Garages that repair light trucks need a window regulator for the right-hand door: the mechanism inside the door that raises and lowers the side glass. Theirs wears out or rusts, while the truck's electric gear motor usually survives and is used again. The regulator is therefore sold without a motor. It is a cheap product, bought on price. Yearly volume is 30,000.

The motor holds the glass when it is switched off, and its control handles pinching. Channels in the door guide the edges of the glass. The glass meets its seal at the top.

The door fixes these interfaces (mm, seen from the cabin, right and up from the lowest boss):

- Three M6 bosses in one plane: (0, 0), (-25.6, 354.8), (3.7, 618.6).
- Two M6 bosses 48 nearer the cabin: (-255.1, 421.8), (-260.6, 333.3).
- Glass: its inner face is 22 outboard of the first plane. Two M6 bolts, 98 apart, are centred 19.4 to the right.
- Motor: 35 deep, 0.7 kg, with a 32-tooth shaft for an 18.5 bore. Three M6 screws lie at (1, 50.5), (-8, -42) and (31.5, -25) from the shaft.

| Need | Target or limit |
|---|---|
| Glass travel | at least 400 mm |
| Shaft turns for full travel | at most 4 |
| Lifting 80 N (4 kg glass and seal drag) | within the motor's 3 N m |
| Motor stalled at either end, 8 N m | no damage |
| Gap between glass and motor | at least 4 mm |
| Height × width, without motor | at most 700 × 400 mm |
| Mass without motor | at most 1.1 kg |
| Life | 20,000 up-and-down cycles |
| Surroundings | wet door, -30 to 80 °C |
| Door slams | 30 g |

The designer's answer:

**What the motor and the door decide**

The glass needs 80 N, but the stalled motor sizes the parts. Whatever turns its 8 N m into lift must survive it at both ends, thousands of times. The bosses put the motor about 255 mm to the side of the glass bolts' middle, and at another depth, so the force must travel sideways before it lifts.

A swinging arm is the first candidate. To lift 400 mm while turning through 90 degrees it must be 400 / (2 sin 45°) = 283 mm long. The glass then asks 80 × 0.283 = 22.6 N m at the pivot, so I would need another 7.5:1 of gearing after the motor. The arm's end also wanders 83 mm sideways, which calls for a channel on the glass and a second arm to keep it level. I choose a cable drum at the motor and a slider on a straight rail. Flexible conduits cross the gap and don't care about the two depths.

Two rails would steady the glass better. But a rail weighs about 0.35 kg, and a second one would take the product from about 0.87 to over 1.2 kg. The door's channels already guide the edges and the bolts are only 98 mm apart, so one rail will do.

**Drum and cables**

Four turns over a 450 mm stroke need a drum of at least 36 mm. Friction in the bends should add about a third to the torque, so 3 N m allows about 55 mm. I take 42 mm at the cable's centre: 132 mm a turn, 3.4 turns for the stroke. Stall then puts 8 / 0.021 = 380 N on the cable. A 1.5 mm galvanised rope breaks at 1,850 N, 4.9 times that. The pulleys are 30 mm at the cable's centre, 20 rope diameters.

One cable pulls up and the other down. With a groove each, they would need 8.3 turns at 2 mm pitch. Instead they share one groove of six turns, and one winds into the space that the other leaves. This saves nearly 5 mm of drum, which matters: the housing stands 21 mm off its plate and the door panel is at 26 mm. About three quarters of a turn of each cable stays wound and relieves its ferrule.

The drum is acetal, moulded with two slides for the groove. Its hub turns in the steel plate and its stub in the housing.

**Keeping slack out**

Cables and conduits vary in length, and the rope beds in. Each conduit therefore ends in a sliding endpiece on a spring at the housing. At rest each spring pushes with (38 - 15) × 0.83 = 19 N. Under load the pulling side moves in 4 mm and lands on a solid shoulder, so the spring never carries the stall. Outward there are 12 mm before barbs catch.

The price is lost motion: on reversing, the drum winds up to 8 mm before the slider follows. The short upper conduit is laid in a 20 mm bow so that its endpiece can move in.

**Where the conduit's thrust goes**

A conduit pushes as hard as its cable pulls. At the rail I put conduit socket and cable guard in one moulding, held on the pulley's own pin, so thrust and pull meet there and not in the door. It is nylon with 30% glass, because it stays loaded at 80 °C. A key in a notch of the bracket stops it turning.

The pin is a headed shoulder rivet, set at one end only. The upper pulley loads it with 2 × 380 × sin 65° = 690 N, 5 mm from the bracket. The 5.2 mm tail alone would see about 250 MPa in bending, so the shoulder must bear on the sheet and share it.

**Rail, slider and brackets**

The rail is 601 mm long, rolled from 1.52 mm soft steel: a channel 21 mm wide and 14 mm deep with a side flange and a lip. Roll forming suits one constant section at 30,000 a year. Both ends are notched for the cables and the welding electrodes.

The acetal slider's shoe runs between the legs. Two hooks under the lip and two jaws round the flange hold it on, and two sprung tongues press out the rattle. Windows under hooks and jaws let it be moulded with a straight pull. A steel bar, riveted on, takes the glass bolts.

Three brackets of 1.9 mm steel, the lower one S550MC and the others S355, are spot welded to the rail's back, each with a weld nut. The end brackets step 3.7 mm toward the glass, which leaves room for rivet heads in front of the door panel. They come from progressive dies, the flat middle strap from a compound die.

Going down, the slider lands on a 6 mm rubber pad on a pillar of the lower guide. Below the pillar, the lower bracket is bent into a seat. Going up, the glass meets its seal; without glass, the slider meets the upper guide, with no rubber between.

**Fitting the motor past the glass**

From the drive's bosses to the glass there are 70 mm. I spend 26 on the posts, 1.9 on the plate, 2 on the rims that the motor sits on, and 35 on the motor. That leaves 5 mm. A plate with its own 26 mm legs would need a larger blank and a forming die, so I keep it flat and rivet in two cold-headed posts and three threaded bushes. The housing's pegs are heat staked behind it.

I buy the rope, ferrules, lined conduit, rivets and weld nuts. The sleeves on the conduits are cut from extruded rubber tube.

**Assembly**

1. Weld the nuts to the brackets and the brackets to the rail, then plate the whole.
2. Set posts and bushes in the drive plate.
3. Thread spring, endpiece, conduit, sleeve and cap on each cable, and crimp the ferrules.
4. Wind the drum, close the housing, stake it, and snap in the endpieces.
5. Fit the lower guide, pulley and bumper.
6. Rivet the glass bar to the slider, hook in the cables, and run it into the rail from the top.
7. Compress the springs, whose 8 mm of inward travel gives the slack to fit the upper guide and pulley.

**Check against the brief**

- Interfaces: met as drawn, with bosses, glass bolts and motor screws within 0.1 mm of their places.
- Travel: met, 450 mm (at least 400).
- Shaft turns: met, 3.4 (at most 4).
- Lifting torque: to be tested. Without friction it is 80 × 0.021 = 1.7 N m. I estimate 2.3 with friction, and 2.4 if the upper conduit stays in its full bow.
- Stall: to be tested, as often as the life asks. The cable has margin. The mouldings' isn't shown: drum spline, ferrule pockets and conduit sockets have to be worked out at 80 °C. The weak place is the bumper's seat: if it took the whole 380 + 40 N at the pillar's middle, its bend would see about 440 MPa, above the 355 of the other brackets' steel. The guide's hold on the pin shares the load, but I have no figure for its share, so the lower bracket is of S550MC, whose 550 MPa bear the whole 440; this sheet costs more and springs back further in the die. The upper bracket's neck relies on the rail and the middle screw against bending; how much they take must be calculated before release.
- Gap to the motor: met, 5 mm (at least 4).
- Size: met, 635 × 350 mm (at most 700 × 400).
- Mass: met, about 0.87 kg by volume (at most 1.1): rail 0.35, drive plate 0.11, glass bar and brackets 0.15, the rest 0.26.
- Life: to be tested.
- Wet and temperature: to be tested. Steel parts have 8 µm of zinc, but plating after welding leaves the laps hard to reach; whether they need a sealer is to be settled before release.
- Slams: to be tested. With the weight at the shaft, the posts see about 100 MPa.
- Cost: not costed.

Some other points stay open. The conduits' cut ends bear on plastic, and need steel end ferrules unless a creep sum clears them. The endpieces' barbs catch only about half a millimetre a side, and must be shown to hold the spring's (38 - 27) × 0.83 = 9 N. The idle cable should keep about 7 N at stall, but less if the glass is frozen in; how much less I have yet to work out. At the drum, the ribs that keep a slack cable in its groove work on the side it is pulled toward; on the far side, play can open the gap beyond a cable's thickness, so the ribs' gap and the drum's play must both shrink.

design.py (build123d, millimetres) builds the pieces and their assembly, and ends with product, the parts list, where each made piece names the folder of its shop programs. Its other words: bodies: what moves as one, the first standing still; joins: how the copies of a body hold; joints: a tree, each at 0 in the pose drawn; holds_by: the pair that keeps a setting, or hand, or load; flexible: thin and springy; stops: copies that meet at the end of a range; couples: gears, screws, belts and cables; followers: pushed along until they touch; springs: their two ends; cables: drawn only; order: each copy with the way it comes from, and how far; show: about six seconds of the product at work; stands: false if it is held, hung or bolted down; mounted: what a wall, door or bench holds; set: formed after fitting; along: threaded on before the wire is fixed; hosted: borne by the machine named in part_of; bends: pressed aside as the other moves; part_of: the larger machine; in_place: wound, tied or threaded where it sits; limbs: a latch, tab or flap that bends as part of its piece; carries: the load of its use; yearly: how many are made in a year; spec: the ratings, loads, sizes and flows of such a product. Part 1 of 2:

FILE: design.py
"""Single-rail cable window regulator for a truck door, sold without its motor.

The drum winds in one cable as it pays out the other: 132 mm of lift a turn, over a stroke of 450 mm.
The motor stalls at each end of the stroke: its 8 N m put 380 N on cable, conduit, guide and bracket.
Most pieces are drawn in the plane of the door: x across, y up, z toward the inner panel.
Outlines are lists of corners, (x, y) or (x, y, radius).
"""
from math import atan2, cos, degrees, pi, radians, sin, tan

from build123d import *


DRAFT = 0.6
SLOPE = tan(radians(DRAFT))
WALL, BLEND = 2.5, 0.7
PLAY, RUN_PLAY = 0.2, 0.3  # the larger: the slider on each side of the rolled rail, and the pulleys on their pins
SHEET = 1.9  # thickness of brackets, glass bar and drive plate
M6 = 6  # door and motor fixings, M6 x 1

# Rail
RAIL_W, RAIL_T, FLANGE = 21, 1.52, 7
RAIL_FOOT, RAIL_L = 19, 601
RAIL_D, LIP = 14, 5  # depth of a straight rail, and its lip, beside which a 13 mm welding electrode passes
LEG_NOTCH, WEB_NOTCH = 42, 38  # cut back at both ends, for the cables and the brackets' steps
LEG_STUB = 9.5  # over the brackets' pads the lip is cut away down to here, so that the electrode reaches the middle of the lap
RAIL_EDGE = RAIL_W / 2

# Cables and pulleys
CABLE_D, CABLE_SLOT, GROOVE_R = 1.5, 1.8, 0.8
FERRULE_D, FERRULE_L, FERRULE_PLAY = 5.5, 7, 0.6  # as crimped
PULLEY_X, UPPER_Z, LOWER_Z = -17.5, 601.5, 35.5
UPPER_HEADING, LOWER_HEADING = 40, -6  # of the cables, as they reach the pulleys
PULLEY_R, PULLEY_RIM, PULLEY_W, PULLEY_BORE = 15, 16.5, 5.6, 8
PULLEY_RECESS, PULLEY_WEB, PULLEY_FLANK = (6.5, 12), 2.4, 15
PIN_D, PIN_HEAD, PIN_TAIL, PIN_SET = PULLEY_BORE - RUN_PLAY, (12, 2), 5.2, (8, 1.3)

# Cable guides, about the pulley pin, x along the conduit
GUIDE_T, GUARD_GAP, GUARD_TAIL = 2, 0.6, 19
SOCKET_MOUTH, SOCKET_L, SOCKET_DEPTH, SOCKET_W = -24, 9.5, 7, 11  # behind the guide's tab
KEY_AT, KEY_D = (-20, 2.5), 5
KEY_SET, KEY_RIB = (8, 2), (2.5, 6)  # the key's staked head, and the rib from key to socket
EYE_AT, EYE_W, EYE_HOLE = (-2, 28.5), 7, 3  # on the upper guide
GUIDE_TAB = [(0, -3), (SOCKET_MOUTH, -3, 2), (SOCKET_MOUTH, 22, 2), (-11, 24, 4), (0, 17)]
PIN_L = GUIDE_T + PULLEY_W + 2 * PLAY
GUIDE_CABLE = GUIDE_T + PLAY + PULLEY_W / 2

# Brackets, about the pulley pin. Pad and ear are stepped up from the plate to one level.
BEND_R, STEP_ANGLE, STEP = SHEET, 50, 3.7
STEP_X, EAR_STEP = 11, 9  # from the pin to the middle of each step
STEP_R = BEND_R + SHEET / 2
STEP_FLAT = (STEP - 2 * STEP_R * (1 - cos(radians(STEP_ANGLE)))) / sin(radians(STEP_ANGLE))
STEP_RUN = 2 * STEP_R * sin(radians(STEP_ANGLE)) + STEP_FLAT * cos(radians(STEP_ANGLE))
PLATE_X, PAD_X, PAD_END = STEP_X - STEP_RUN / 2, STEP_X + STEP_RUN / 2, RAIL_EDGE - PULLEY_X
EAR_ROOT, EAR_START = EAR_STEP - STEP_RUN / 2, EAR_STEP + STEP_RUN / 2
NUT_W, NUT_CORNERS, NUT_H, NUT_HOLE = 10, 12, 5, 7  # square weld nuts DIN 928 M6, for the door's M6 x 10 screws
UPPER_HALF, UPPER_EAR, UPPER_NECK = 19, 37, (11.5, -2)  # half height; the ear's angle, and the edges of its neck
LOWER_TOP, LOWER_EAR, LOWER_NECK = 18.5, 192, (14, -5.5)
JIG_HOLE, JIG_X = 2.5, 22
RELIEF, RELIEF_R, RELIEF_END, LOWER_STEP = 2, 0.95, 5, -3.5  # slots beside the ears' steps
SEAT_Z, SEAT_L, SEAT_R, SEAT_HOLE = 15, 13, 2, 3.5  # bent under the rail's foot, it carries the bumper's pillar
STRAP_Z, STRAP_L, STRAP_W, STRAP_R, STRAP_HOLE = 363, 64, 19, 3, 8
CABLE_X, CABLE_Y = PULLEY_X + PULLEY_R, STEP + GUIDE_CABLE

# Slider and glass bar, about the middle of the slider
SLIDER_Z, SLIDER_H = 236, 75
SLIDER_TOP = SLIDER_H / 2
SLIDER = [(-30, SLIDER_TOP, 1), (-30, 25, 4), (-52, -0.5, 11), (-15, -SLIDER_TOP, 3), (23, -SLIDER_TOP, 5), (33, -24, 25),
          (40, -4, 30), (41.5, 5, 4), (46, 12, 7), (23, SLIDER_TOP, 20)]
RIM_W, RIM_H, CHEEK_H = 1.8, 3, 9
SLIDER_SLOTS = [(14.5, 18, 1.5, 11), (14.5, -17.5, 1.5, 10)]  # x, y, width, length
JAWS = [(16, 7), (-1.5, 11)]  # beside the flange: y, length
JAW_REACH = 3  # round the flange's edge
SHOE_W, SHOE_H, SHOE_POCKET, ANCHOR_WALL, ANCHOR_L, ANCHOR_POCKET = 12.4, 10.2, 7, 3.8, 20, 8.5
HOOK_L, HOOK_T = 10, 3
TONGUES, TONGUE_L, TONGUE_W, TONGUE_GAP = [(-14, -30), (7.2, -9)], 18, 4, 1.2  # their roots, behind flange and lip
PIP_R, PIP_PRESS = 2, 0.5  # each tongue's pip is drawn this far into the rail, and holds jaws and hooks against it with 3 N
RIVETS = [(-36, -1.5), (35.5, 11)]
RIVET_D, RIVET_HOLE, RIVET_BORE, RIVET_SOLID, RIVET_HEAD, RIVET_SET = 6, 6.2, 4.2, 3.2, (11, 1.8), (9, 1.2)  # semi-tubular rivet 6 x 8
BAR_AT, BAR_L, BAR_W, BAR_R = (-1.5, 7.5), 119, 44, 1.5
BAR_SLOT, BAR_PITCH, BAR_SLOT_Y = (10, 6.6), 98, 14  # for the glass's M6 bolts
DIMPLE_D, DIMPLE_FLOOR, DIMPLE_H = 11, 10.6, 1.5  # sinks each rivet's curl under the face that the glass lies on
BAR_RIBS, BAR_RIB_W = (-25, 20), 1.8  # on the slider's back, as high as the dimples
SLIDER_Y = RAIL_D + PLAY

# Bumper: a short pad of 80 Shore A on a pillar of the lower guide, which stands on the steel seat. The stall squeezes it by 2 mm.
BUMPER, BUMPER_H, BUMPER_Y = (9, 8.4), 6, 7.7
PILLAR_TOP, PILLAR_END, PILLAR_H = 16, 26, BUMPER[1]  # up and across from the pin, and out from the bracket
TAIL_X, TAIL_L = 3.5, 9
BARB = (4.4, 2.5)  # across and long, under the seat
PILLAR_FOOT = LOWER_Z - SEAT_Z - SHEET

# The bumper stops the slider going down. Going up, the glass meets its seal; without glass, the slider meets the upper guide.
LIFT_DOWN = SLIDER_Z - SLIDER_TOP - LOWER_Z - PILLAR_TOP - BUMPER_H
LIFT_UP = UPPER_Z - GUARD_TAIL - SLIDER_Z - SLIDER_TOP

# Drum
DRUM_X, DRUM_Z = -257, 379.5
DRUM_R, DRUM_RIM, DRUM_W, DRUM_FLOAT = 21, 20.8, 18, 0.25
GROOVE_PITCH, GROOVE_TURNS, GROOVE_FLANK = 2, 6, 30  # close, shallow and open, for a fleet angle of 4 degrees
SPLINES, SPLINE_D, SPLINE_DEPTH, SPLINE_LEAD, SHAFT_L = 32, 18.5, 1, 2, 12  # takes the 32-tooth shaft of the window motor
STUB_HOLE, STUB_BORE = 8, 2.5
HUB_HOLE, JOURNAL_PLAY = 24, 0.4
ANCHOR_BEND, ANCHOR_R = 54, 7  # the cable's turn from the groove to its ferrule
CELLS, CELL, DRUM_WEB = 10, [(12.4, -3, 1), (17.6, -4.7, 1), (17.6, 4.7, 1), (12.4, 3, 1)], 2.2
ANCHOR_CELL = [(12.4, 1.1, 0.8), (17.6, 1.1, 0.6), (17.6, 2.7, 0.6), (10.4, 8, 0.5)]
GROOVE_END = GROOVE_PITCH * GROOVE_TURNS / 2
ANCHOR_AT = (DRUM_R - ANCHOR_R) * cos(radians(ANCHOR_BEND)) + ANCHOR_R
DRUM_MID = DRUM_FLOAT + DRUM_W / 2
MM_PER_DEGREE = radians(DRUM_R)

# Drive plate and housing, about the drum's axis
PLATE = [(-27.5, 62.5, 11), (30, 57.5, 25), (54.5, 26, 15), (52.5, -26, 12), (21, -56, 12), (-5, -50.5, 40), (-34.5, -51, 13),
         (-34.5, -17, 7), (-27, -14, 2), (-29, 0, 30), (-26.5, 15, 3), (-31.5, 32, 20)]
POSTS = [(-19, 50.5), (-24.5, -38)]
BUSHES = [(1, 50.5), (-8, -42), (31.5, -25)]
FIXING_D, POST_D, BUSH_SINK = 14, 10, 8
POST_H, POST_FLANGE, POST_THREAD, POST_HOLE, TAP_DRILL = 26, 2, 12, 15, 5
BUSH_H, SCREW_ROOM = 5.5, 2  # the motor's screws engage 6.4, and may pass the bush
POST_SHANK, POST_SET, BUSH_SHANK, BUSH_BORE, BUSH_SET = 7, (10.5, 1.2), 9, 6.6, (12, 2)  # the motor sits on the bushes, clear of the other heads
CUP_R, CUP_H, CUP_ROUND = 28, DRUM_W + 2 * DRUM_FLOAT + WALL, 2
OUTLETS = [(58.5, -1, 41), (-98, 1, 48)]  # upper and lower: heading, side of the drum, tangent point to mouth
OUTLET_W, OUTLET_L = 13.5, 11.5
WINDOW = (4, 8.5)  # its ends, from the mouth; it is as wide as the cradle that it forms
OUTLET_SHIFT = 0.4  # from the drum's middle, to where the cable's fleet angle is the same at both ends of the stroke
WING_EDGE = (33.5, -14.5, 20)
FOOT_T = 2.5
FEET = [[(-6, 22), (-6, 31.5, 1), (14, 29, 15), (20, 16)], [(-24, -10), (-24, -20, 4), (-10, -35, 20), (12, -35), (12, -20)],
        [(39, 18), (44, 18.5, 1), (46, 10, 4), (32.5, -14)], [(21, -28), (29.5, -28), (21, -49, 1), (18, -48)]]
RIBS, RIB_W, RIB_GAP = range(45, 290, 40), 1.6, 0.35  # keep the cable in its groove
PEGS, PEG_D, PEG_SET = [(-3, 28), (-5, -30), (41.5, 11)], 5, (8, 1.2)  # heat staked
MOTOR_DEPTH, GLASS_GAP = 35, 5  # the drive stands nearer the cabin than the rail, so that the glass passes behind the motor
DRIVE_Y = SLIDER_Y + WALL + DIMPLE_H + SHEET - GLASS_GAP - MOTOR_DEPTH - BUSH_SET[1] - SHEET

# Tensioners, conduits and sleeves
SPRING_D, SPRING_L = 11.4, 15
SPRING_WIRE, SPRING_COILS, SPRING_FREE = 0.9, 7, 38  # bows the short upper conduit and still keeps the idle cable taut
TAKE_UP = 4  # inward; both together cover the tolerances of cables and conduits, and give the slack to fit the last pulley
PAY_OUT = TAKE_UP + 4 + 4  # outward: what the other moves in, the stretch at stall, and a reserve for tolerances and bedding in
END_FLANGE = (11.5, 1.5)
END_D, END_BORE, END_SOCKET = 9.2, 2.4, 9
FORK_W, FORK_H, FORK_SLOT, FORK_BARB = 6, 4.6, 2.6, (0.7, 3)  # the endpiece's stem, and its barbs, high and long
CONDUIT_D, CONDUIT_BORE = 5, 2  # takes 1.5 mm wire rope
UPPER_VIA = [(-163, 480.5)]
UPPER_BOW = 20  # toward the inner panel, so that its endpiece can move in
LOWER_VIA = [(-250, 243), (-243, 156.5), (-214.5, 87.5), (-175, 51)]
SLEEVE_D, SLEEVE_L, SLEEVE_GAP, CAP_D, CAP_FLANGE = 10.5, 66, 4, 7.2, (11, 1)
SLEEVE_BORE, CAP_FLOOR = 4.4, 1.5
CAP_L = SOCKET_DEPTH + SLEEVE_GAP

UP, DOWN = (Align.CENTER, Align.CENTER, Align.MIN), (Align.CENTER, Align.CENTER, Align.MAX)
CUT = Mode.SUBTRACT


def turned(angle, corners, side=1):
    """Corners of a frame that is turned about the origin, and mirrored if side is -1."""
    c, s = cos(radians(angle)), sin(radians(angle))
    return [(x * c - side * y * s, x * s + side * y * c, *r) for x, y, *r in corners]


def outline(corners):
    with BuildSketch() as sketch:
        Polygon(*[c[:2] for c in corners], align=None)
        for x, y, *radius in corners:
            if radius:
                fillet(sketch.vertices().sort_by_distance((x, y, 0))[0], *radius)
    return sketch.sketch


def prism(corners, z, height, taper=0, blend=0):
    """An outline at z, extruded up or down; with taper it narrows as it goes, and blend rounds its far end."""
    with BuildPart() as part:
        with BuildSketch(Plane.XY.offset(z)):
            add(outline(corners))
        extrude(amount=height)
        if taper:
            draft(part.faces().filter_by(Axis.Z, reverse=True), Plane((0, 0, z), z_dir=(0, 0, height)), taper)
        if blend:
            fillet(part.faces().sort_by(Axis.Z)[-1 if height > 0 else 0].edges(), blend)
    return part.part


def box(x0, x1, y0, y1, *radius):
    return [(x0, y0, *radius), (x1, y0, *radius), (x1, y1, *radius), (x0, y1, *radius)]


def revolved(profile):
    with BuildPart() as part:
        with BuildSketch(Plane.XZ):
            add(outline(profile))
        revolve(axis=Axis.Z)
    return part.part


def groove(radius, rim, flank):
    """Section of a cable groove: a round root and two sloping flanks."""
    half = GROOVE_R / cos(radians(flank)) + (rim - radius) * tan(radians(flank))
    x, y = radius - GROOVE_R * sin(radians(flank)), GROOVE_R * cos(radians(flank))
    with BuildSketch() as section:
        with BuildLine():
            ThreePointArc((x, y), (radius - GROOVE_R, 0), (x, -y))
            Polyline((x, -y), (rim, -half), (rim, half), (x, y))
        make_face()
    return section.sketch


# ---------------------------------------------------------------- sheet steel

NOTCH_IN, NOTCH_OUT, NOTCH_FLOOR = KEY_AT[1] - KEY_D / 2 - PLAY, KEY_AT[1] + KEY_D / 2 + PLAY, KEY_AT[0] + KEY_D / 2 + 2 * PLAY
KEY_NOTCH = [(SOCKET_MOUTH - 1, NOTCH_IN, 1), (NOTCH_FLOOR, NOTCH_IN, KEY_D / 2), (NOTCH_FLOOR, NOTCH_OUT, KEY_D / 2), (SOCKET_MOUTH, NOTCH_OUT, 1), (SOCKET_MOUTH, 10.5, 1)]
SEAT_BEND = SEAT_Z + SHEET + BEND_R - LOWER_Z


def relief(x, way):
    return [(x, RELIEF_END, RELIEF_R), (x + way * RELIEF, RELIEF_END, RELIEF_R)][::-way]


# Outlines run anticlockwise. An ear is drawn in its own frame, turned by ear_angle.
UPPER = dict(
    pad=[(PAD_X, -UPPER_HALF), (PAD_END, -UPPER_HALF, 1), (PAD_END, UPPER_HALF, 1), (PAD_X, UPPER_HALF)], pad_holes=[(JIG_X, 0), (JIG_X, -13.5)],
    ear=[(UPPER_NECK[0], EAR_START), (UPPER_NECK[0], EAR_START + 2, BEND_R), (22, EAR_START + 2, 1), (22, 26.5, 3), (UPPER_NECK[1], 27, 7), (UPPER_NECK[1], EAR_START)],
    ear_angle=UPPER_EAR, fixing=(15.5, 20), ear_holes=[(7.5, 20)],
    before_ear=[(PLATE_X, UPPER_HALF), (7, UPPER_HALF, 1), *turned(UPPER_EAR, [(UPPER_NECK[0] + RELIEF, 11, 1), *relief(UPPER_NECK[0], 1)])],
    after_ear=[*turned(UPPER_EAR, [*relief(UPPER_NECK[1], -1), (UPPER_NECK[1] - RELIEF, 17, 1)]), (-17, 9, 1), (-13.5, 1.5, 2),
               *turned(UPPER_HEADING, KEY_NOTCH[::-1]), (-21, -UPPER_HALF, 1), (-16, -26, 1), (-11.5, -UPPER_HALF, 1), (PLATE_X, -UPPER_HALF)])
LOWER = dict(
    pad=[(PAD_X, LOWER_STEP), (PAD_X + 1, LOWER_STEP, RELIEF_R), (PAD_X + 1, -6.5, RELIEF_R), (STEP_X, -6.5, 1), (STEP_X, SEAT_BEND + 1, 1), (PAD_X, SEAT_BEND + 1, RELIEF_R),
         (PAD_X, SEAT_BEND), (PAD_END, SEAT_BEND), (PAD_END, LOWER_TOP, 1), (PAD_X, LOWER_TOP)], pad_holes=[(JIG_X, 13)],
    ear=[(LOWER_NECK[0], EAR_START), (LOWER_NECK[0], 15, 5), (16.5, 33, 2), (2.5, 33, 5), (2, 23.5, 2), (-5, 21.5, 1.5), (LOWER_NECK[1], 13, 5), (LOWER_NECK[1], EAR_START)],
    ear_angle=LOWER_EAR, fixing=(9, 26), ear_holes=[],
    before_ear=[(PLATE_X, LOWER_TOP), (-13, LOWER_TOP, 1), (-14, 23.5, 1), (-19, LOWER_TOP, 1), (-16, 11, 2), (-18.5, 7, 1), (-22.5, 11, 1), (-26, 5.5, 1),
                *turned(LOWER_HEADING, KEY_NOTCH, -1), *turned(LOWER_EAR, [(LOWER_NECK[0], RELIEF_END, 1)])],
    after_ear=[(6.5, LOWER_STEP, 1), (PLATE_X, LOWER_STEP)])


def make_rail():
    x, t, r = RAIL_EDGE, RAIL_T, RAIL_T
    section = [(-x - FLANGE, RAIL_D), (-x - FLANGE, RAIL_D - t), (-x, RAIL_D - t, r), (-x, 0, r + t), (x, 0, r + t), (x, RAIL_D, r + t),
               (x - LIP, RAIL_D), (x - LIP, RAIL_D - t), (x - t, RAIL_D - t, r), (x - t, t, r), (t - x, t, r), (t - x, RAIL_D, r + t)]
    with BuildPart() as rail:
        add(prism(section, 0, RAIL_L))
        for plane, notch, depth in ((Plane.XZ, rail_notch(-RAIL_W), -RAIL_D), (Plane.YZ, lip_notch(LEG_STUB, RAIL_W), RAIL_EDGE)):
            with BuildSketch(plane):
                for end, inward in ((0, 1), (RAIL_L, -1)):
                    add(outline([(across, end + inward * along, *r) for across, along, *r in notch]))
            extrude(amount=depth, mode=CUT)
    return rail.part


def lip_notch(stub, outside):
    return [(stub, -2), (outside, -2), (outside, WEB_NOTCH), (stub, WEB_NOTCH, 1)]


def rail_notch(outside):
    leg, web = 2 * RAIL_T - RAIL_EDGE + 1, PULLEY_X + PAD_X
    return [(outside, -2), (web, -2), (web, WEB_NOTCH, 1), (leg, WEB_NOTCH, 1), (leg, LEG_NOTCH, 1), (outside, LEG_NOTCH)]


def step(y0, y1):
    """Two opposite bends that climb along x, from y0 to y1."""
    slope = STEP / 2 / tan(radians(STEP_ANGLE))
    lag, x = SHEET * tan(radians(STEP_ANGLE / 2)) / 2, STEP_RUN / 2
    with BuildPart() as part:
        with BuildSketch(Plane.XZ.offset(-y0)):
            add(outline([(-2 * x, 0), (lag - slope, 0, BEND_R + SHEET), (lag + slope, STEP, BEND_R), (2 * x, STEP), (2 * x, STEP + SHEET),
                         (slope - lag, STEP + SHEET, BEND_R + SHEET), (-slope - lag, SHEET, BEND_R), (-2 * x, SHEET)]))
            Rectangle(STEP_RUN, 4 * STEP, mode=Mode.INTERSECT)
        extrude(amount=y0 - y1)
    return part.part


def bracket(size):
    angle, pad, ear = size["ear_angle"], size["pad"], size["ear"]
    root = turned(angle, [(ear[0][0], EAR_ROOT), (ear[-1][0], EAR_ROOT)])
    with BuildPart() as part:
        add(prism(size["before_ear"] + root + size["after_ear"], 0, SHEET))
        with Locations((STEP_X, 0)):
            add(step(pad[0][1], pad[-1][1]))
        add(prism(pad, STEP, SHEET))
        with Locations(Rot(0, 0, angle + 90) * Pos(EAR_STEP, 0)):
            add(step(-ear[0][0], -ear[-1][0]))
        add(prism(turned(angle, ear), STEP, SHEET))
        with Locations(*turned(angle, [size["fixing"]])):
            Hole(NUT_HOLE / 2)
        with Locations(*size["pad_holes"], *turned(angle, size["ear_holes"])):
            Hole(JIG_HOLE / 2)
        Hole(PIN_TAIL / 2)
    return part.part


def make_upper_bracket():
    return bracket(UPPER)


def make_lower_bracket():
    under, end = SEAT_Z - LOWER_Z, STEP - SEAT_L
    with BuildPart() as part:
        add(bracket(LOWER))
        with BuildSketch(Plane.YZ.offset(PAD_X)):
            add(outline([(SEAT_BEND + 0.5, STEP), (SEAT_BEND + 0.5, STEP + SHEET), (under, STEP + SHEET, BEND_R + SHEET), (under, end),
                         (under + SHEET, end), (under + SHEET, STEP, BEND_R)]))
        extrude(amount=PAD_END - PAD_X)
        fillet(part.edges().filter_by(Axis.Y).group_by(Axis.Z)[0], SEAT_R)
        with BuildSketch(Plane.XZ.offset(-under)), Locations((TAIL_X - PULLEY_X, STEP - BUMPER_Y)):
            Circle(SEAT_HOLE / 2)
        extrude(amount=-SHEET, mode=CUT)
    return part.part


STRAP = [(-STRAP_HOLE, -STRAP_W / 2, STRAP_R), (STRAP_L - STRAP_HOLE, -STRAP_W / 2, 1), (STRAP_L - STRAP_HOLE, STRAP_W / 2, 1), (-STRAP_HOLE, STRAP_W / 2, STRAP_R)]
BAR = box(BAR_AT[0] - BAR_L / 2, BAR_AT[0] + BAR_L / 2, BAR_AT[1] - BAR_W / 2, BAR_AT[1] + BAR_W / 2, BAR_R)
BAR_SLOTS = [(BAR_AT[0] + side * BAR_PITCH / 2, BAR_AT[1] + BAR_SLOT_Y) for side in (-1, 1)]
PLATE_HOLES = [(HUB_HOLE, [(0, 0)]), (POST_SHANK, POSTS), (BUSH_SHANK, BUSHES), (PEG_D + PLAY, PEGS)]


def make_middle_bracket():
    with BuildPart() as strap:
        add(prism(STRAP, 0, SHEET))
        Hole(NUT_HOLE / 2)
    return strap.part


def make_glass_bar():
    with BuildPart() as bar:
        with BuildSketch():
            add(outline(BAR))
            with Locations(*BAR_SLOTS):
                SlotOverall(*BAR_SLOT, mode=CUT)
        extrude(amount=SHEET)
        with Locations(*RIVETS):
            with Locations((0, 0, SHEET)):
                Cone(DIMPLE_D / 2 + DIMPLE_H, DIMPLE_D / 2, DIMPLE_H, align=UP)
            Cone(DIMPLE_FLOOR / 2 + DIMPLE_H, DIMPLE_FLOOR / 2, DIMPLE_H, align=UP, mode=CUT)
            Hole(RIVET_HOLE / 2)
        fillet(bar.edges().filter_by(GeomType.CIRCLE).filter_by(lambda edge: edge.radius > RIVET_SET[0] / 2), SHEET / 2)
    return bar.part

def make_drive_plate():
    with BuildPart() as plate:
        add(prism(PLATE, 0, SHEET))
        for d, places in PLATE_HOLES:
            with Locations(*places):
                Hole(d / 2)
    return plate.part

# ---------------------------------------------------------------- mouldings

SHOE = (RAIL_T + RUN_PLAY - RAIL_EDGE, RAIL_T + RUN_PLAY - RAIL_EDGE + SHOE_W)
HOOK_Z = RAIL_T + 2 * PLAY
HOOK_AT = SLIDER_TOP - HOOK_L / 2 - PLAY
JAW_ROOT, JAW_TIP = -RAIL_EDGE - FLANGE - 2 * RUN_PLAY, -RAIL_EDGE - FLANGE + JAW_REACH
HOOK_WINDOWS = [box(SHOE[1] - PLAY, PLAY - SHOE[0], y - HOOK_L / 2 - 0.5, y + HOOK_L / 2 + 0.5) for y in (-HOOK_AT, HOOK_AT)]
JAW_WINDOWS = [box(JAW_ROOT - PLAY, JAW_TIP + PLAY, y - length / 2 - 0.5, y + length / 2 + 0.5) for y, length in JAWS]


def make_slider():
    right, hook_top = RAIL_EDGE + RUN_PLAY, HOOK_Z + HOOK_T
    with BuildPart() as slider:
        # Plate, with a rim on each side of the rail, a cheek against its leg, and two ribs behind for the glass bar
        add(prism(SLIDER, -WALL, WALL + RIM_H))
        with BuildSketch():
            offset(outline(SLIDER), -RIM_W)
            add(outline(box(JAW_ROOT, right + WALL / 2, -SLIDER_H, SLIDER_H)))
        extrude(amount=RIM_H, mode=CUT)
        add(prism(box(right, right + WALL, -SLIDER_TOP, SLIDER_TOP), 0, CHEEK_H, DRAFT))
        with BuildSketch(Plane.XY.offset(-WALL)), Locations(*[(x, BAR_AT[1]) for x in BAR_RIBS]):
            SlotOverall(BAR_W, BAR_RIB_W, rotation=90)
        extrude(amount=-DIMPLE_H)
        # Shoe, cored out, with the ferrules' pockets in its middle and the cables' slot
        add(prism(box(*SHOE, -SLIDER_TOP, SLIDER_TOP, 1), 0, SHOE_H, DRAFT))
        near, far = ANCHOR_L / 2 + ANCHOR_WALL, SLIDER_TOP - WALL
        cable, half = SLIDER_Y - CABLE_Y, (FERRULE_D + FERRULE_PLAY) / 2
        with Locations((CABLE_X, 0)):
            for side in (-1, 1):
                add(prism(box(-SHOE_POCKET / 2, SHOE_POCKET / 2, side * near, side * far, 1), SHOE_H, -SHOE_H, DRAFT, BLEND), mode=CUT)
                seat = box(-half, half, side * (ANCHOR_L / 2 - ANCHOR_POCKET), side * ANCHOR_L / 2)
                add(prism(seat, SHOE_H, cable - half - SHOE_H, DRAFT), mode=CUT)
            add(prism(box(-CABLE_SLOT / 2, CABLE_SLOT / 2, -SLIDER_H, SLIDER_H), SHOE_H, cable - CABLE_SLOT / 2 - SHOE_H, DRAFT), mode=CUT)
            add(prism(box(-SHOE_POCKET / 2, SHOE_POCKET / 2, WALL - near, near - WALL, 1), -WALL, WALL - 0.3, DRAFT, BLEND), mode=CUT)
        # Two hooks under the rail's lip and two jaws round its flange, each over a window; the lower hook's foot lands on the bumper
        for y in (-HOOK_AT, HOOK_AT):
            with BuildSketch(Plane.XZ.offset(-y)):
                add(outline([(SHOE[1] - 1, HOOK_Z), (-SHOE[0], HOOK_Z, RAIL_T), (-SHOE[0], hook_top), (SHOE[1] - 1, hook_top)]))
            extrude(amount=HOOK_L / 2, both=True)
        add(prism(box(SHOE[1] - 1, -SHOE[0], PLAY - SLIDER_TOP, PLAY + WALL - SLIDER_TOP), hook_top, SHOE_H - hook_top, DRAFT))
        for y, length in JAWS:
            with BuildSketch(Plane.XZ.offset(-y)):
                add(outline([(JAW_ROOT - HOOK_T - PLAY, 0), (JAW_ROOT, 0), (JAW_ROOT, HOOK_Z), (JAW_TIP, HOOK_Z, 0.5), (JAW_TIP, hook_top, 1), (JAW_ROOT - HOOK_T, hook_top, 2)]))
            extrude(amount=length / 2, both=True)
        for window in HOOK_WINDOWS + JAW_WINDOWS:
            add(prism(window, -WALL, WALL + HOOK_Z, DRAFT), mode=CUT)
        # Two sprung tongues take up the play
        for x, y in TONGUES:
            with BuildSketch(), Locations((x, y)):
                add(outline(box(-TONGUE_W / 2 - TONGUE_GAP, TONGUE_W / 2 + TONGUE_GAP, 0, TONGUE_L + TONGUE_GAP, 0.5)))
                add(outline(box(-TONGUE_W / 2, TONGUE_W / 2, 0, TONGUE_L)), mode=CUT)
            extrude(amount=-WALL, mode=CUT)
            with BuildSketch(Plane.YZ.offset(x)):
                with Locations((y + TONGUE_L - PIP_R, PLAY + PIP_PRESS - PIP_R)):
                    Circle(PIP_R)
                split(bisect_by=Plane.XZ, keep=Keep.BOTTOM)
            extrude(amount=TONGUE_W / 2, both=True)
        with BuildSketch():
            for x, y, width, length in SLIDER_SLOTS:
                with Locations((x, y)):
                    RectangleRounded(width, length, 0.5)
            with Locations(*RIVETS):
                Circle(RIVET_HOLE / 2)
        extrude(amount=-WALL, mode=CUT)
    return slider.part


def make_pulley():
    with BuildPart() as pulley:
        Cylinder(PULLEY_RIM, PULLEY_W)
        with BuildSketch(Plane.XY.offset(PULLEY_WEB / 2), Plane.XY.offset(-PULLEY_W / 2)):
            Circle(PULLEY_RECESS[1])
            Circle(PULLEY_RECESS[0], mode=CUT)
        extrude(amount=(PULLEY_W - PULLEY_WEB) / 2, mode=CUT)
        fillet(pulley.edges().filter_by_position(Axis.Z, -PULLEY_WEB / 2, PULLEY_WEB / 2), 0.8)
        with BuildSketch(Plane.XZ):
            add(groove(PULLEY_R, PULLEY_RIM + 1, PULLEY_FLANK))
        revolve(axis=Axis.Z, mode=CUT)
        Hole(PULLEY_BORE / 2)
    return pulley.part


def pegs(places, d, head, staked):
    """Pegs through the sheet under z = 0: with their staked heads, or straight as moulded."""
    across, high = head if staked else (d, head[1] * (head[0] / d) ** 2)
    with BuildPart() as part, Locations(*places):
        Cylinder(d / 2, SHEET, align=DOWN)
        with Locations((0, 0, -SHEET)):
            Cylinder(across / 2, high, align=DOWN)
    return part.part


def guide(wrap, tail, staked):
    """Conduit socket and cable guard in one; the cable turns clockwise through wrap degrees, and the guard runs on by tail."""
    inner, height = PULLEY_RIM + GUARD_GAP, PULLEY_W
    outer, lean = inner + GUIDE_T, height * SLOPE
    wall = [(inner, GUIDE_T), (outer, GUIDE_T), (outer - lean, GUIDE_T + height), (inner + lean, GUIDE_T + height)]
    leaving = Plane.XZ.rotated((0, 0, 90 - wrap))
    with BuildPart() as part:
        with BuildSketch():
            Circle(outer)
            add(outline(GUIDE_TAB))
            add(outline(turned(90 - wrap, [(0, 0), (outer, 0), (outer, -tail), (inner - 5, -tail, 2)])))
            Circle(PULLEY_BORE / 2, mode=CUT)
        extrude(amount=GUIDE_T)
        with BuildSketch(leaving):
            add(outline(wall))
        revolve(axis=Axis.Z, revolution_arc=wrap)
        with BuildSketch(leaving):
            add(outline(wall))
        extrude(amount=tail)
        with BuildSketch(Plane.YZ):
            add(outline(wall))
        extrude(amount=SOCKET_MOUTH + SOCKET_L - 1)
        y0, y1, top = PULLEY_R - SOCKET_W / 2, PULLEY_R + SOCKET_W / 2, GUIDE_CABLE + SOCKET_W / 2
        add(prism(box(SOCKET_MOUTH - 1, SOCKET_MOUTH + SOCKET_L, y0, y1), GUIDE_T, top - GUIDE_T, DRAFT))
        fillet(part.faces().sort_by(Axis.Z)[-1].edges().filter_by(Axis.X), 4.5)
        add(prism(box(KEY_AT[0] - KEY_RIB[0], KEY_AT[0], KEY_AT[1] - KEY_D / 2 - 1, y0 + 1), GUIDE_T, KEY_RIB[1], DRAFT))
        split(bisect_by=Plane.YZ.offset(SOCKET_MOUTH))
        with BuildSketch(Plane.YZ.offset(SOCKET_MOUTH)), Locations((PULLEY_R, GUIDE_CABLE)):
            Circle((CAP_D + PLAY) / 2)
        extrude(amount=SOCKET_DEPTH, mode=CUT)
        slot = box(SOCKET_MOUTH - 1, SOCKET_MOUTH + SOCKET_L + 1, PULLEY_R - CABLE_SLOT / 2, PULLEY_R + CABLE_SLOT / 2)
        add(prism(slot, top, GUIDE_CABLE - CABLE_SLOT / 2 - top, DRAFT), mode=CUT)
        add(pegs([KEY_AT], KEY_D, KEY_SET, staked))
    return part.part


def make_upper_guide(staked=True):
    with BuildPart() as part:
        add(guide(90 + UPPER_HEADING, GUARD_TAIL, staked))
        with BuildSketch():
            SlotCenterPoint((EYE_AT[0], PULLEY_RIM + GUIDE_T), EYE_AT, EYE_W)
            with Locations(EYE_AT):
                Circle(EYE_HOLE / 2, mode=CUT)
        extrude(amount=GUIDE_T)
    return mirror(part.part, Plane.XZ)


def make_lower_guide(staked=True):
    """Beside the guard stands the bumper's pillar, with a slot for its tail."""
    tail, half = TAIL_X - PULLEY_X, (SEAT_HOLE + 2 * PLAY) / 2
    with BuildPart() as part:
        add(guide(90 - LOWER_HEADING, PILLAR_TOP - 1, staked))
        with Locations(Rot(0, 0, LOWER_HEADING)):
            add(prism(box(PULLEY_RIM + GUARD_GAP + PLAY, PILLAR_END, -PILLAR_TOP, PILLAR_FOOT), 0, PILLAR_H, DRAFT))
            add(prism(box(tail - half, tail + half, -PILLAR_TOP - 1, PILLAR_FOOT + 1), PILLAR_H, GUIDE_T + PLAY - PILLAR_H, DRAFT, BLEND), mode=CUT)
    return part.part


def anchor_slot():
    """From the groove's end round to the ferrule, in the drum's upper face."""
    root, c, s = DRUM_R - GROOVE_R - 0.1, cos(radians(ANCHOR_BEND)), sin(radians(ANCHOR_BEND))
    inner, outer, far = ANCHOR_AT - CABLE_SLOT / 2, ANCHOR_AT + CABLE_SLOT / 2, DRUM_RIM + 2
    corners = [(root, -1.5), (far, -1.5), (far, (outer - far * c) / s), *turned(ANCHOR_BEND, [(outer, 0), (inner, 0)]),
               (root, (inner - root * c) / s, ANCHOR_R - CABLE_SLOT / 2)]
    return prism(corners, DRUM_W / 2, GROOVE_END - GROOVE_R - 0.05 - DRUM_W / 2, DRAFT)


def make_drum():
    face, pocket, slot = DRUM_W / 2, FERRULE_D + FERRULE_PLAY, DRUM_W / 2 - GROOVE_END + GROOVE_R
    depths = [face - DRUM_WEB / 2] * (CELLS - 4) + [DRUM_W - pocket - DRUM_WEB, DRUM_W - slot - DRUM_WEB]
    with BuildPart() as turn:
        with BuildSketch(Plane.XZ):
            add(groove(DRUM_R, DRUM_RIM + 0.2, GROOVE_FLANK))
        sweep(path=Edge.make_helix(GROOVE_PITCH, GROOVE_PITCH, DRUM_R), is_frenet=True)
    with BuildPart() as drum:
        Cylinder(DRUM_RIM, DRUM_W, rotation=(0, 0, 180))
        for k in range(GROOVE_TURNS):
            with Locations((0, 0, k * GROOVE_PITCH - GROOVE_END)):
                add(turn.part, mode=CUT)
        # Each face has one cable's anchor and a ring of cells, deeper under the other face's anchor
        for flip in (0, 180):
            with Locations(Rot(flip, 0, 0)):
                add(anchor_slot(), mode=CUT)
                add(prism(ANCHOR_CELL, face, -slot, DRAFT), mode=CUT)
                seat = box(ANCHOR_AT - pocket / 2, ANCHOR_AT + pocket / 2, -FERRULE_L / 2, FERRULE_L / 2 + FERRULE_PLAY)
                add(prism(turned(ANCHOR_BEND, seat), face, -pocket, DRAFT), mode=CUT)
                for k, depth in enumerate(depths, 1):
                    add(prism(turned(ANCHOR_BEND + k * 360 / CELLS, CELL), face, -depth, DRAFT, BLEND), mode=CUT)
        with Locations((0, 0, face)):
            Cylinder((STUB_HOLE - JOURNAL_PLAY) / 2, DRUM_FLOAT + WALL, align=UP)
        with Locations((0, 0, -face)):
            Cylinder((HUB_HOLE - JOURNAL_PLAY) / 2, DRUM_FLOAT + SHEET, align=DOWN)
        tip, pitch = SPLINE_D / 2 + SHAFT_L * SLOPE, pi * SPLINE_D / SPLINES
        root = tip + SPLINE_DEPTH
        tooth = [(tip, -0.38 * pitch), (root, -0.12 * pitch), (root, 0.12 * pitch), (tip, 0.38 * pitch)]
        spline = [corner for k in range(SPLINES) for corner in turned(k * 360 / SPLINES, tooth)]
        add(prism(spline, -face - DRUM_FLOAT - SHEET, DRUM_W + DRUM_FLOAT + SHEET - WALL, DRAFT), mode=CUT)
        with Locations((0, 0, -face - DRUM_FLOAT - SHEET)):
            Cone(root + 0.1, tip - 0.1, SPLINE_LEAD, align=UP, mode=CUT)
        Hole(STUB_BORE / 2)
    return drum.part


def outlet_z(side):
    return DRUM_MID + side * OUTLET_SHIFT


def mouth(heading, side, reach):
    """The face of an outlet, z outward along the cable and x toward the plate."""
    return Rot(0, 0, heading) * Pos(reach, side * DRUM_R, outlet_z(side)) * Rot(0, 90, 0)


def wing(inset, start, end):
    """The housing's outline round both outlets, drawn in by inset; each is straight from start to end, measured back from its mouth."""
    near, far = DRUM_R - OUTLET_W / 2 + inset, DRUM_R + OUTLET_W / 2 - inset
    upper, lower = (turned(heading, [(DRUM_R / 2, near), (reach - start, near), (reach - start, far), (reach - end, far, 3)], side) for heading, side, reach in OUTLETS)
    x, y, radius = WING_EDGE
    return [*upper, (x - inset, y, radius), *lower[::-1]]


def channel(outlet, start, end, width, z0, z1):
    """A drafted channel along an outlet, from z0 to its floor at z1."""
    heading, side, reach = outlet
    half = width / 2 + abs(z1 - z0) * SLOPE
    return Rot(0, 0, heading) * prism(box(reach - end, reach - start, side * DRUM_R - half, side * DRUM_R + half), z0, z1 - z0, DRAFT)


def housing_room():
    """Room for drum and cables, and an arch over one motor bush. Each fork runs under two arches; the inner one is wider, for its barbs."""
    with BuildPart() as room:
        with BuildSketch():
            Circle(CUP_R - WALL)
            add(outline(wing(WALL, OUTLET_L, OUTLET_L + 1)))
        extrude(amount=CUP_H - WALL)
        draft(room.faces().filter_by(Axis.Z, reverse=True), Plane.XY, DRAFT)
        fillet(room.edges().group_by(Axis.Z)[-1], BLEND)
        for outlet in OUTLETS:
            axis, half, wide = outlet_z(outlet[1]), FORK_H / 2, FORK_W + 2 * PLAY
            for start, end in ((-1, WINDOW[0] + 0.4), (WINDOW[1] - 0.4, OUTLET_L + 1)):
                add(channel(outlet, start, end, wide, 0, axis + half + 2 * PLAY))
            add(channel(outlet, WINDOW[1] - axis * SLOPE, OUTLET_L + 1, wide + 2 * FORK_BARB[0], 0, axis + half + 2 * PLAY))
            add(channel(outlet, 0, OUTLET_L, wide - 0.5, 0, axis - half - WALL))
            add(channel(outlet, 0, OUTLET_L, CABLE_SLOT, 0, axis - 1))
        with BuildSketch(), Locations(BUSHES[-1]):
            Circle(FIXING_D / 2 + 0.5)
        extrude(amount=BUSH_H + SCREW_ROOM, taper=DRAFT)
    return room.part


def make_housing(staked=True):
    with BuildPart() as housing:
        with BuildSketch():
            Circle(CUP_R)
            add(outline(wing(0, -0.05, OUTLET_L)))
        extrude(amount=CUP_H)
        draft(housing.faces().filter_by(Axis.Z, reverse=True), Plane.XY, DRAFT)
        fillet(housing.edges().group_by(Axis.Z)[-1], CUP_ROUND)
        for foot in FEET:
            add(prism(foot, 0, FOOT_T))
        add(housing_room(), mode=CUT)
        for angle in RIBS:
            add(prism(turned(angle, box(DRUM_R + CABLE_D / 2 + RIB_GAP, CUP_R - 1.5, -RIB_W / 2, RIB_W / 2)), CUP_H - WALL, WALL - CUP_H, DRAFT))
        Hole(STUB_HOLE / 2)
        # The floor of each window is the cradle that carries the fork from below
        for outlet in OUTLETS:
            add(channel(outlet, *WINDOW, FORK_W + 2 * PLAY, CUP_H, outlet_z(outlet[1]) - FORK_H / 2), mode=CUT)
        add(pegs(PEGS, PEG_D, PEG_SET, staked))
    return housing.part


def make_endpiece():
    """Along x. The fork's barbs catch behind the window, with its tip still under the inner arch. The cable swings freely in its slot."""
    flange, top, shoulder = END_FLANGE[0] / 2, END_FLANGE[1], TAKE_UP - SPRING_L
    floor, socket, catch = top - END_SOCKET, (CONDUIT_D + PLAY) / 2, shoulder - TAKE_UP - PAY_OUT - WINDOW[1]
    inner, outer, barb, tip = FORK_SLOT / 2, FORK_W / 2, FORK_W / 2 + FORK_BARB[0], catch - FORK_BARB[1]
    prong = [(shoulder, inner), (shoulder, outer), (catch, outer), (catch, barb), (catch - 0.5, barb), (tip, outer - 0.5), (tip, inner, 0.5)]
    with BuildPart() as endpiece:
        with BuildSketch():
            add(outline([(top, socket + END_SOCKET * SLOPE, 0.4), (top, flange, 0.4), (0, flange), (0, END_D / 2), (shoulder, END_D / 2),
                         (shoulder, END_BORE / 2), (floor, END_BORE / 2), (floor, socket)]))
        revolve(axis=Axis.X)
        for side in (-1, 1):
            add(prism(turned(0, prong, side), -FORK_H / 2, FORK_H))
        chamfer(endpiece.edges().filter_by(Axis.X).filter_by(lambda edge: abs(abs(edge.center().Y) - outer) < 0.01), 0.3)
    return endpiece.part


def make_cap():
    r, bore, under = CAP_D / 2, (CONDUIT_D + PLAY) / 2, SOCKET_DEPTH + PLAY
    flange, over = CAP_FLANGE[0] / 2, under + CAP_FLANGE[1]
    return revolved([(END_BORE / 2, 0), (r - under * SLOPE, 0, 0.3), (r, under), (flange, under), (flange, over, 0.4), (r, over, 1), (r - 0.05, CAP_L),
                     (bore + (CAP_L - CAP_FLOOR) * SLOPE, CAP_L), (bore, CAP_FLOOR), (END_BORE / 2, CAP_FLOOR)])


def make_bumper():
    """The pad stands on z = 0. Its tail lies in the pillar's slot, and is pulled through the seat."""
    r, seat = SEAT_HOLE / 2, -PILLAR_TOP - PILLAR_FOOT - SHEET
    with BuildPart() as bumper:
        add(prism(box(-BUMPER[0] / 2, BUMPER[0] / 2, -BUMPER[1] / 2, BUMPER[1] / 2, 1.5), 0, BUMPER_H, blend=0.5))
        add(revolved([(0, 0), (r, 0), (r, seat), (BARB[0] / 2, seat), (r, seat - BARB[1]), (r, seat - TAIL_L, 1), (0, seat - TAIL_L)]))
    return bumper.part


# ---------------------------------------------------------------- headed pieces, as set; z = 0 lies on the sheet

PIN = [(0, PIN_L + PIN_HEAD[1]), (PIN_HEAD[0] / 2, PIN_L + PIN_HEAD[1], 0.5), (PIN_HEAD[0] / 2, PIN_L), (PIN_D / 2, PIN_L, 0.2), (PIN_D / 2, 0)]
POST = [(POST_D / 2, POST_H, 0.5), (POST_D / 2, POST_FLANGE, 0.5), (FIXING_D / 2, POST_FLANGE, 0.5), (FIXING_D / 2, 0)]
POST_TAPPED = [(0, POST_H - POST_HOLE), (TAP_DRILL / 2, POST_H - POST_HOLE), (TAP_DRILL / 2, POST_H - POST_THREAD), (M6 / 2, POST_H - POST_THREAD), (M6 / 2, POST_H)]
BUSH_TAPPED = [(M6 / 2, -SHEET), (M6 / 2, BUSH_H - (BUSH_SINK - M6) / 2)]
BUSH = [(BUSH_SINK / 2, BUSH_H), (FIXING_D / 2, BUSH_H, 1), (FIXING_D / 2, 0)]


def set_tail(shank, d, h):
    return [(shank / 2, 0), (shank / 2, -SHEET), (d / 2, -SHEET), (d / 2, -SHEET - h, 0.8)]

def make_pulley_pin():
    return revolved([*PIN, *set_tail(PIN_TAIL, *PIN_SET), (0, -SHEET - PIN_SET[1])])


def make_door_post():
    return revolved([*POST_TAPPED, *POST, *set_tail(POST_SHANK, *POST_SET), (0, -SHEET - POST_SET[1])])

def make_motor_bush():
    return revolved([*BUSH_TAPPED, *BUSH, *set_tail(BUSH_SHANK, *BUSH_SET), (BUSH_BORE / 2, -SHEET - BUSH_SET[1], 0.3), (BUSH_BORE / 2, -SHEET)])


def make_weld_nut():
    """As welded: the four projections under its corners have melted flat."""
    with BuildPart() as nut:
        with BuildSketch():
            Rectangle(NUT_W, NUT_W)
            Rectangle(NUT_CORNERS, NUT_CORNERS, rotation=45, mode=Mode.INTERSECT)
            Circle(M6 / 2, mode=CUT)
        extrude(amount=NUT_H)
    return nut.part


def make_rivet():
    (head, high), (d, h), grip = RIVET_HEAD, RIVET_SET, WALL + SHEET
    with BuildPart() as rivet:
        with BuildSketch(Plane.XZ):
            with BuildLine():
                TangentArc((0, high), (head / 2, high / 4), tangent=(1, 0))
                Polyline((head / 2, high / 4), (head / 2, 0), (RIVET_D / 2, 0), (RIVET_D / 2, -grip), (d / 2, -grip))
                ThreePointArc((d / 2, -grip), ((d + RIVET_BORE) / 4, -grip - h), (RIVET_BORE / 2, -grip))
                Polyline((RIVET_BORE / 2, -grip), (RIVET_BORE / 2, -RIVET_SOLID), (0, -RIVET_SOLID), (0, high))
            make_face()
        revolve(axis=Axis.Z)
    return rivet.part


# ---------------------------------------------------------------- tubes, cables and conduits

def tube(outer, bore, length):
    with BuildPart() as part:
        Cylinder(outer / 2, length, align=UP)
        Hole(bore / 2)
    return part.part


def make_spring():
    return tube(SPRING_D, SPRING_D - 2 * SPRING_WIRE, SPRING_L)


def make_sleeve():
    return tube(SLEEVE_D, SLEEVE_BORE, SLEEVE_L)


def make_ferrule():
    return tube(FERRULE_D, CABLE_D, FERRULE_L)


def on_drum(back):
    """The groove's centre, so many degrees back from its upper end."""
    return Vector(*turned(-back, [(DRUM_R, 0)])[0], GROOVE_END - back / 360 * GROOVE_PITCH)


def make_cable(wound):
    """The turns that lie on the drum, and the tail in its ferrule; the run to the slider is under "cables"."""
    steps = round(wound / 15)
    bend = [turned(ANCHOR_BEND * k / 4, [(ANCHOR_R, 0)])[0] for k in (1, 2, 3, 4)]
    tail = turned(ANCHOR_BEND, [(ANCHOR_AT, FERRULE_L * k / 4) for k in (-4, -2, 0, 2)])
    points = [on_drum(wound * k / steps) for k in range(steps, -1, -1)]
    points += [(DRUM_R - ANCHOR_R + x, y, GROOVE_END) for x, y in bend] + [(x, y, GROOVE_END) for x, y in tail]
    with BuildPart() as cable:
        with BuildLine():
            path = Spline(*points)
        with BuildSketch(Plane(path @ 0, z_dir=path % 0)):
            Circle(CABLE_D / 2)
        sweep()
    return cable.part


def front(x, z, y, angle=0):
    """Places a piece with its z toward the inner panel."""
    return Pos(x, y, z) * Rot(90, 0, 0) * Rot(0, 0, angle)


def behind(x, z, y, angle=0):
    return front(x, z, y, angle) * Rot(180, 0, 0)


def point(place, *at):
    return (place * Pos(*at)).position


def way(place):
    return place.z_axis.direction


DRIVE = front(DRUM_X, DRUM_Z, DRIVE_Y)
STRAP_X = RAIL_EDGE - 1 - STRAP_L + STRAP_HOLE
EARS = [front(PULLEY_X, z, 0, size["ear_angle"]) * Pos(*size["fixing"]) * Rot(0, 0, degrees(atan2(*size["fixing"][::-1])))  # a flat of each nut faces the guide
        for z, size in ((UPPER_Z, UPPER), (LOWER_Z, LOWER))]
MOUTHS = [DRIVE * mouth(*outlet) for outlet in OUTLETS]
ENDS = [(UPPER_Z, UPPER_HEADING, 1), (LOWER_Z, LOWER_HEADING, -1)]  # height, heading, and the side of the pulley that the cable meets
SOCKETS = [front(PULLEY_X, z, CABLE_Y, heading) * Pos(SOCKET_MOUTH, side * PULLEY_R) * Rot(0, -90, 0) for z, heading, side in ENDS]


def conduit_path(k):
    """From an endpiece to a guide's socket: straight in both, and in the sleeve."""
    flange = SPRING_L + END_FLANGE[1]
    start, end = point(MOUTHS[k], 0, 0, flange + 1), point(SOCKETS[k], 0, 0, SLEEVE_GAP + SLEEVE_L)
    via, bow = ((UPPER_VIA, UPPER_BOW), (LOWER_VIA, 0))[k]
    via = [(x, start.Y + (end.Y - start.Y) * n / (len(via) + 1) - bow, z) for n, (x, z) in enumerate(via, 1)]
    with BuildLine() as path:
        Line(point(MOUTHS[k], 0, 0, flange - END_SOCKET), start)
        Spline(start, *via, end, tangents=[way(MOUTHS[k]), -way(SOCKETS[k])])
        Line(end, point(SOCKETS[k], 0, 0, CAP_FLOOR - SOCKET_DEPTH))
    return path.wire()


def make_conduit(k):
    path = MOUTHS[k].inverse() * conduit_path(k)
    with BuildPart() as conduit:
        with BuildSketch(Plane.XY.offset((path @ 0).Z)):
            Circle(CONDUIT_D / 2)
            Circle(CONDUIT_BORE / 2, mode=CUT)
        sweep(path=path)
    return conduit.part


# Both cables share the groove: a little over one turn lies empty between them, and what the stroke leaves stays wound.
TANGENTS = [heading + 90 * side for heading, side, _ in OUTLETS]
SPARE = (360 * (GROOVE_TURNS - 1) - TANGENTS[1] + TANGENTS[0] - (LIFT_UP + LIFT_DOWN) / MM_PER_DEGREE) / 2
WOUND = [SPARE + LIFT_DOWN / MM_PER_DEGREE, SPARE + LIFT_UP / MM_PER_DEGREE]
DRUM = DRIVE * Pos(0, 0, DRUM_MID) * Rot(0, 0, TANGENTS[0] - WOUND[0])
DRUM_FACES = [DRUM * Rot(180, 0, 0), DRUM]
CARRIAGE = front(0, SLIDER_Z, SLIDER_Y)
ANCHORS = [Pos(CABLE_X, CABLE_Y, SLIDER_Z + side * (ANCHOR_L / 2 - 0.1)) * Rot(90 + 90 * side, 0, 0) for side in (1, -1)]


def cable_run(k):
    """Off the drum, through the conduit, round the pulley and along the rail to the slider."""
    path, (z, heading, side), out = conduit_path(k), ENDS[k], way(MOUTHS[k])
    run = [["drum", point(DRUM_FACES[k], on_drum(WOUND[k])), out]]
    run += [["frame", path @ (n / 12), path % (n / 12)] for n in range(13)]
    for n in range(5):
        place = front(PULLEY_X, z, CABLE_Y, heading - (heading + 90 * side) * n / 4)
        run.append(["frame", point(place, 0, side * PULLEY_R), place.x_axis.direction])
    return run + [["slider", point(ANCHORS[k], 0, 0, FERRULE_L), way(ANCHORS[k])]]


def cable_length(k):
    z, heading, side = ENDS[k]
    anchor = FERRULE_L / 2 + (DRUM_R - ANCHOR_R) * sin(radians(ANCHOR_BEND)) + radians(ANCHOR_BEND) * ANCHOR_R
    to_conduit = radians(WOUND[k]) * DRUM_R + OUTLETS[k][2] + SPRING_L + END_FLANGE[1] - END_SOCKET
    to_slider = CAP_FLOOR - SOCKET_DEPTH - SOCKET_MOUTH + radians(90 + side * heading) * PULLEY_R + abs(z - ANCHORS[k].position.Z) + FERRULE_L
    return anchor + to_conduit + conduit_path(k).length + to_slider


if __name__ == "__main__":
    pulley, pin, post, bush, nut, rivet = make_pulley(), make_pulley_pin(), make_door_post(), make_motor_bush(), make_weld_nut(), make_rivet()
    endpiece, cap, spring, sleeve, ferrule = make_endpiece(), make_cap(), make_spring(), make_sleeve(), make_ferrule()
    in_drum = Rot(0, 0, ANCHOR_BEND) * Pos(ANCHOR_AT, 0.05 - FERRULE_L / 2, GROOVE_END) * Rot(-90, 0, 0)
    assembly = Compound(children=[
        Pos(0, 0, RAIL_FOOT) * make_rail(),  # Rail-1
        front(PULLEY_X, UPPER_Z, STEP) * make_upper_bracket(),  # Upper bracket-1
        front(PULLEY_X, LOWER_Z, STEP) * make_lower_bracket(),  # Lower bracket-1
        front(STRAP_X, STRAP_Z, 0) * make_middle_bracket(),  # Middle bracket-1
        *[place * Rot(180, 0, 0) * nut for place in (*EARS, front(STRAP_X, STRAP_Z, 0))],  # Weld nut
        Pos(TAIL_X, BUMPER_Y, LOWER_Z + PILLAR_TOP) * make_bumper(),  # Bumper-1
        behind(PULLEY_X, UPPER_Z, STEP, UPPER_HEADING) * make_upper_guide(),  # Upper guide-1
        behind(PULLEY_X, LOWER_Z, STEP, LOWER_HEADING) * make_lower_guide(),  # Lower guide-1
        *[behind(PULLEY_X, z, CABLE_Y) * pulley for z, _, _ in ENDS],  # Pulley
        *[behind(PULLEY_X, z, STEP) * pin for z, _, _ in ENDS],  # Pulley pin
        CARRIAGE * make_slider(),  # Slider-1
        CARRIAGE * Pos(0, 0, -WALL - DIMPLE_H - SHEET) * make_glass_bar(),  # Glass bar-1
        *[CARRIAGE * Pos(*at) * rivet for at in RIVETS],  # Rivet
        DRIVE * Pos(0, 0, -SHEET) * make_drive_plate(),  # Drive plate-1
        *[DRIVE * Pos(*at) * post for at in POSTS],  # Door post
        *[DRIVE * Pos(*at) * bush for at in BUSHES],  # Motor bush
        DRIVE * make_housing(),  # Housing-1
        DRUM * make_drum(),  # Drum-1
        DRUM_FACES[0] * make_cable(WOUND[0]),  # Upper cable-1
        DRUM_FACES[1] * make_cable(WOUND[1]),  # Lower cable-1
        *[place * ferrule for place in [face * in_drum for face in DRUM_FACES] + ANCHORS],  # Ferrule
        *[place * spring for place in MOUTHS],  # Spring
        *[place * Pos(0, 0, SPRING_L) * Rot(0, -90, 0) * endpiece for place in MOUTHS],  # Endpiece
        MOUTHS[0] * make_conduit(0),  # Upper conduit-1
        MOUTHS[1] * make_conduit(1),  # Lower conduit-1
        *[place * Pos(0, 0, -SOCKET_DEPTH) * cap for place in SOCKETS],  # Conduit cap
        *[place * Pos(0, 0, SLEEVE_GAP) * sleeve for place in SOCKETS],  # Sleeve
    ])

STEEL, RIVET_STEEL = "steel DC01", "cold-heading steel C10C"
STRONG_STEEL = "structural steel S355"  # its cold-forming grade S355MC, which bends at one thickness
ACETAL, FILLED_NYLON, RUBBER = "acetal (POM)", "PA6-GF30", "rubber EPDM"
WHITE = "#f4f3ee plastic"
FRONT, BACK = [0, -1, 0], [0, 1, 0]
LEVELS, LIMBS = ("upper", "lower"), ("flange tongue", "lip tongue")
product = {
    "name": "Cable window regulator",
    "yearly": 30000,
    "part_of": "truck door with its window motor",
    "stands": False,
    "mounted": ["Upper bracket-1", "Middle bracket-1", "Lower bracket-1", "Door post-1", "Door post-2"],  # on bosses of the door's inner panel, at two depths
    "pieces": {
        "Rail": {"folder": "rail", "material": STEEL, "finish": "zinc steel"},
        "Upper bracket": {"folder": "upper_bracket", "material": STRONG_STEEL, "finish": "zinc steel"},
        "Lower bracket": {"folder": "lower_bracket", "material": "structural steel S550MC", "finish": "zinc steel"},  # its seat may see 440 MPa at stall
        "Middle bracket": {"folder": "middle_bracket", "material": STRONG_STEEL, "finish": "zinc steel"},
        "Glass bar": {"folder": "glass_bar", "material": STEEL, "finish": "zinc steel"},
        "Drive plate": {"folder": "drive_plate", "material": STRONG_STEEL, "finish": "blackened steel"},  # black-passivated zinc
        "Slider": {"folder": "slider", "material": ACETAL, "finish": WHITE},
        "Pulley": {"folder": "pulley", "material": ACETAL, "finish": WHITE},
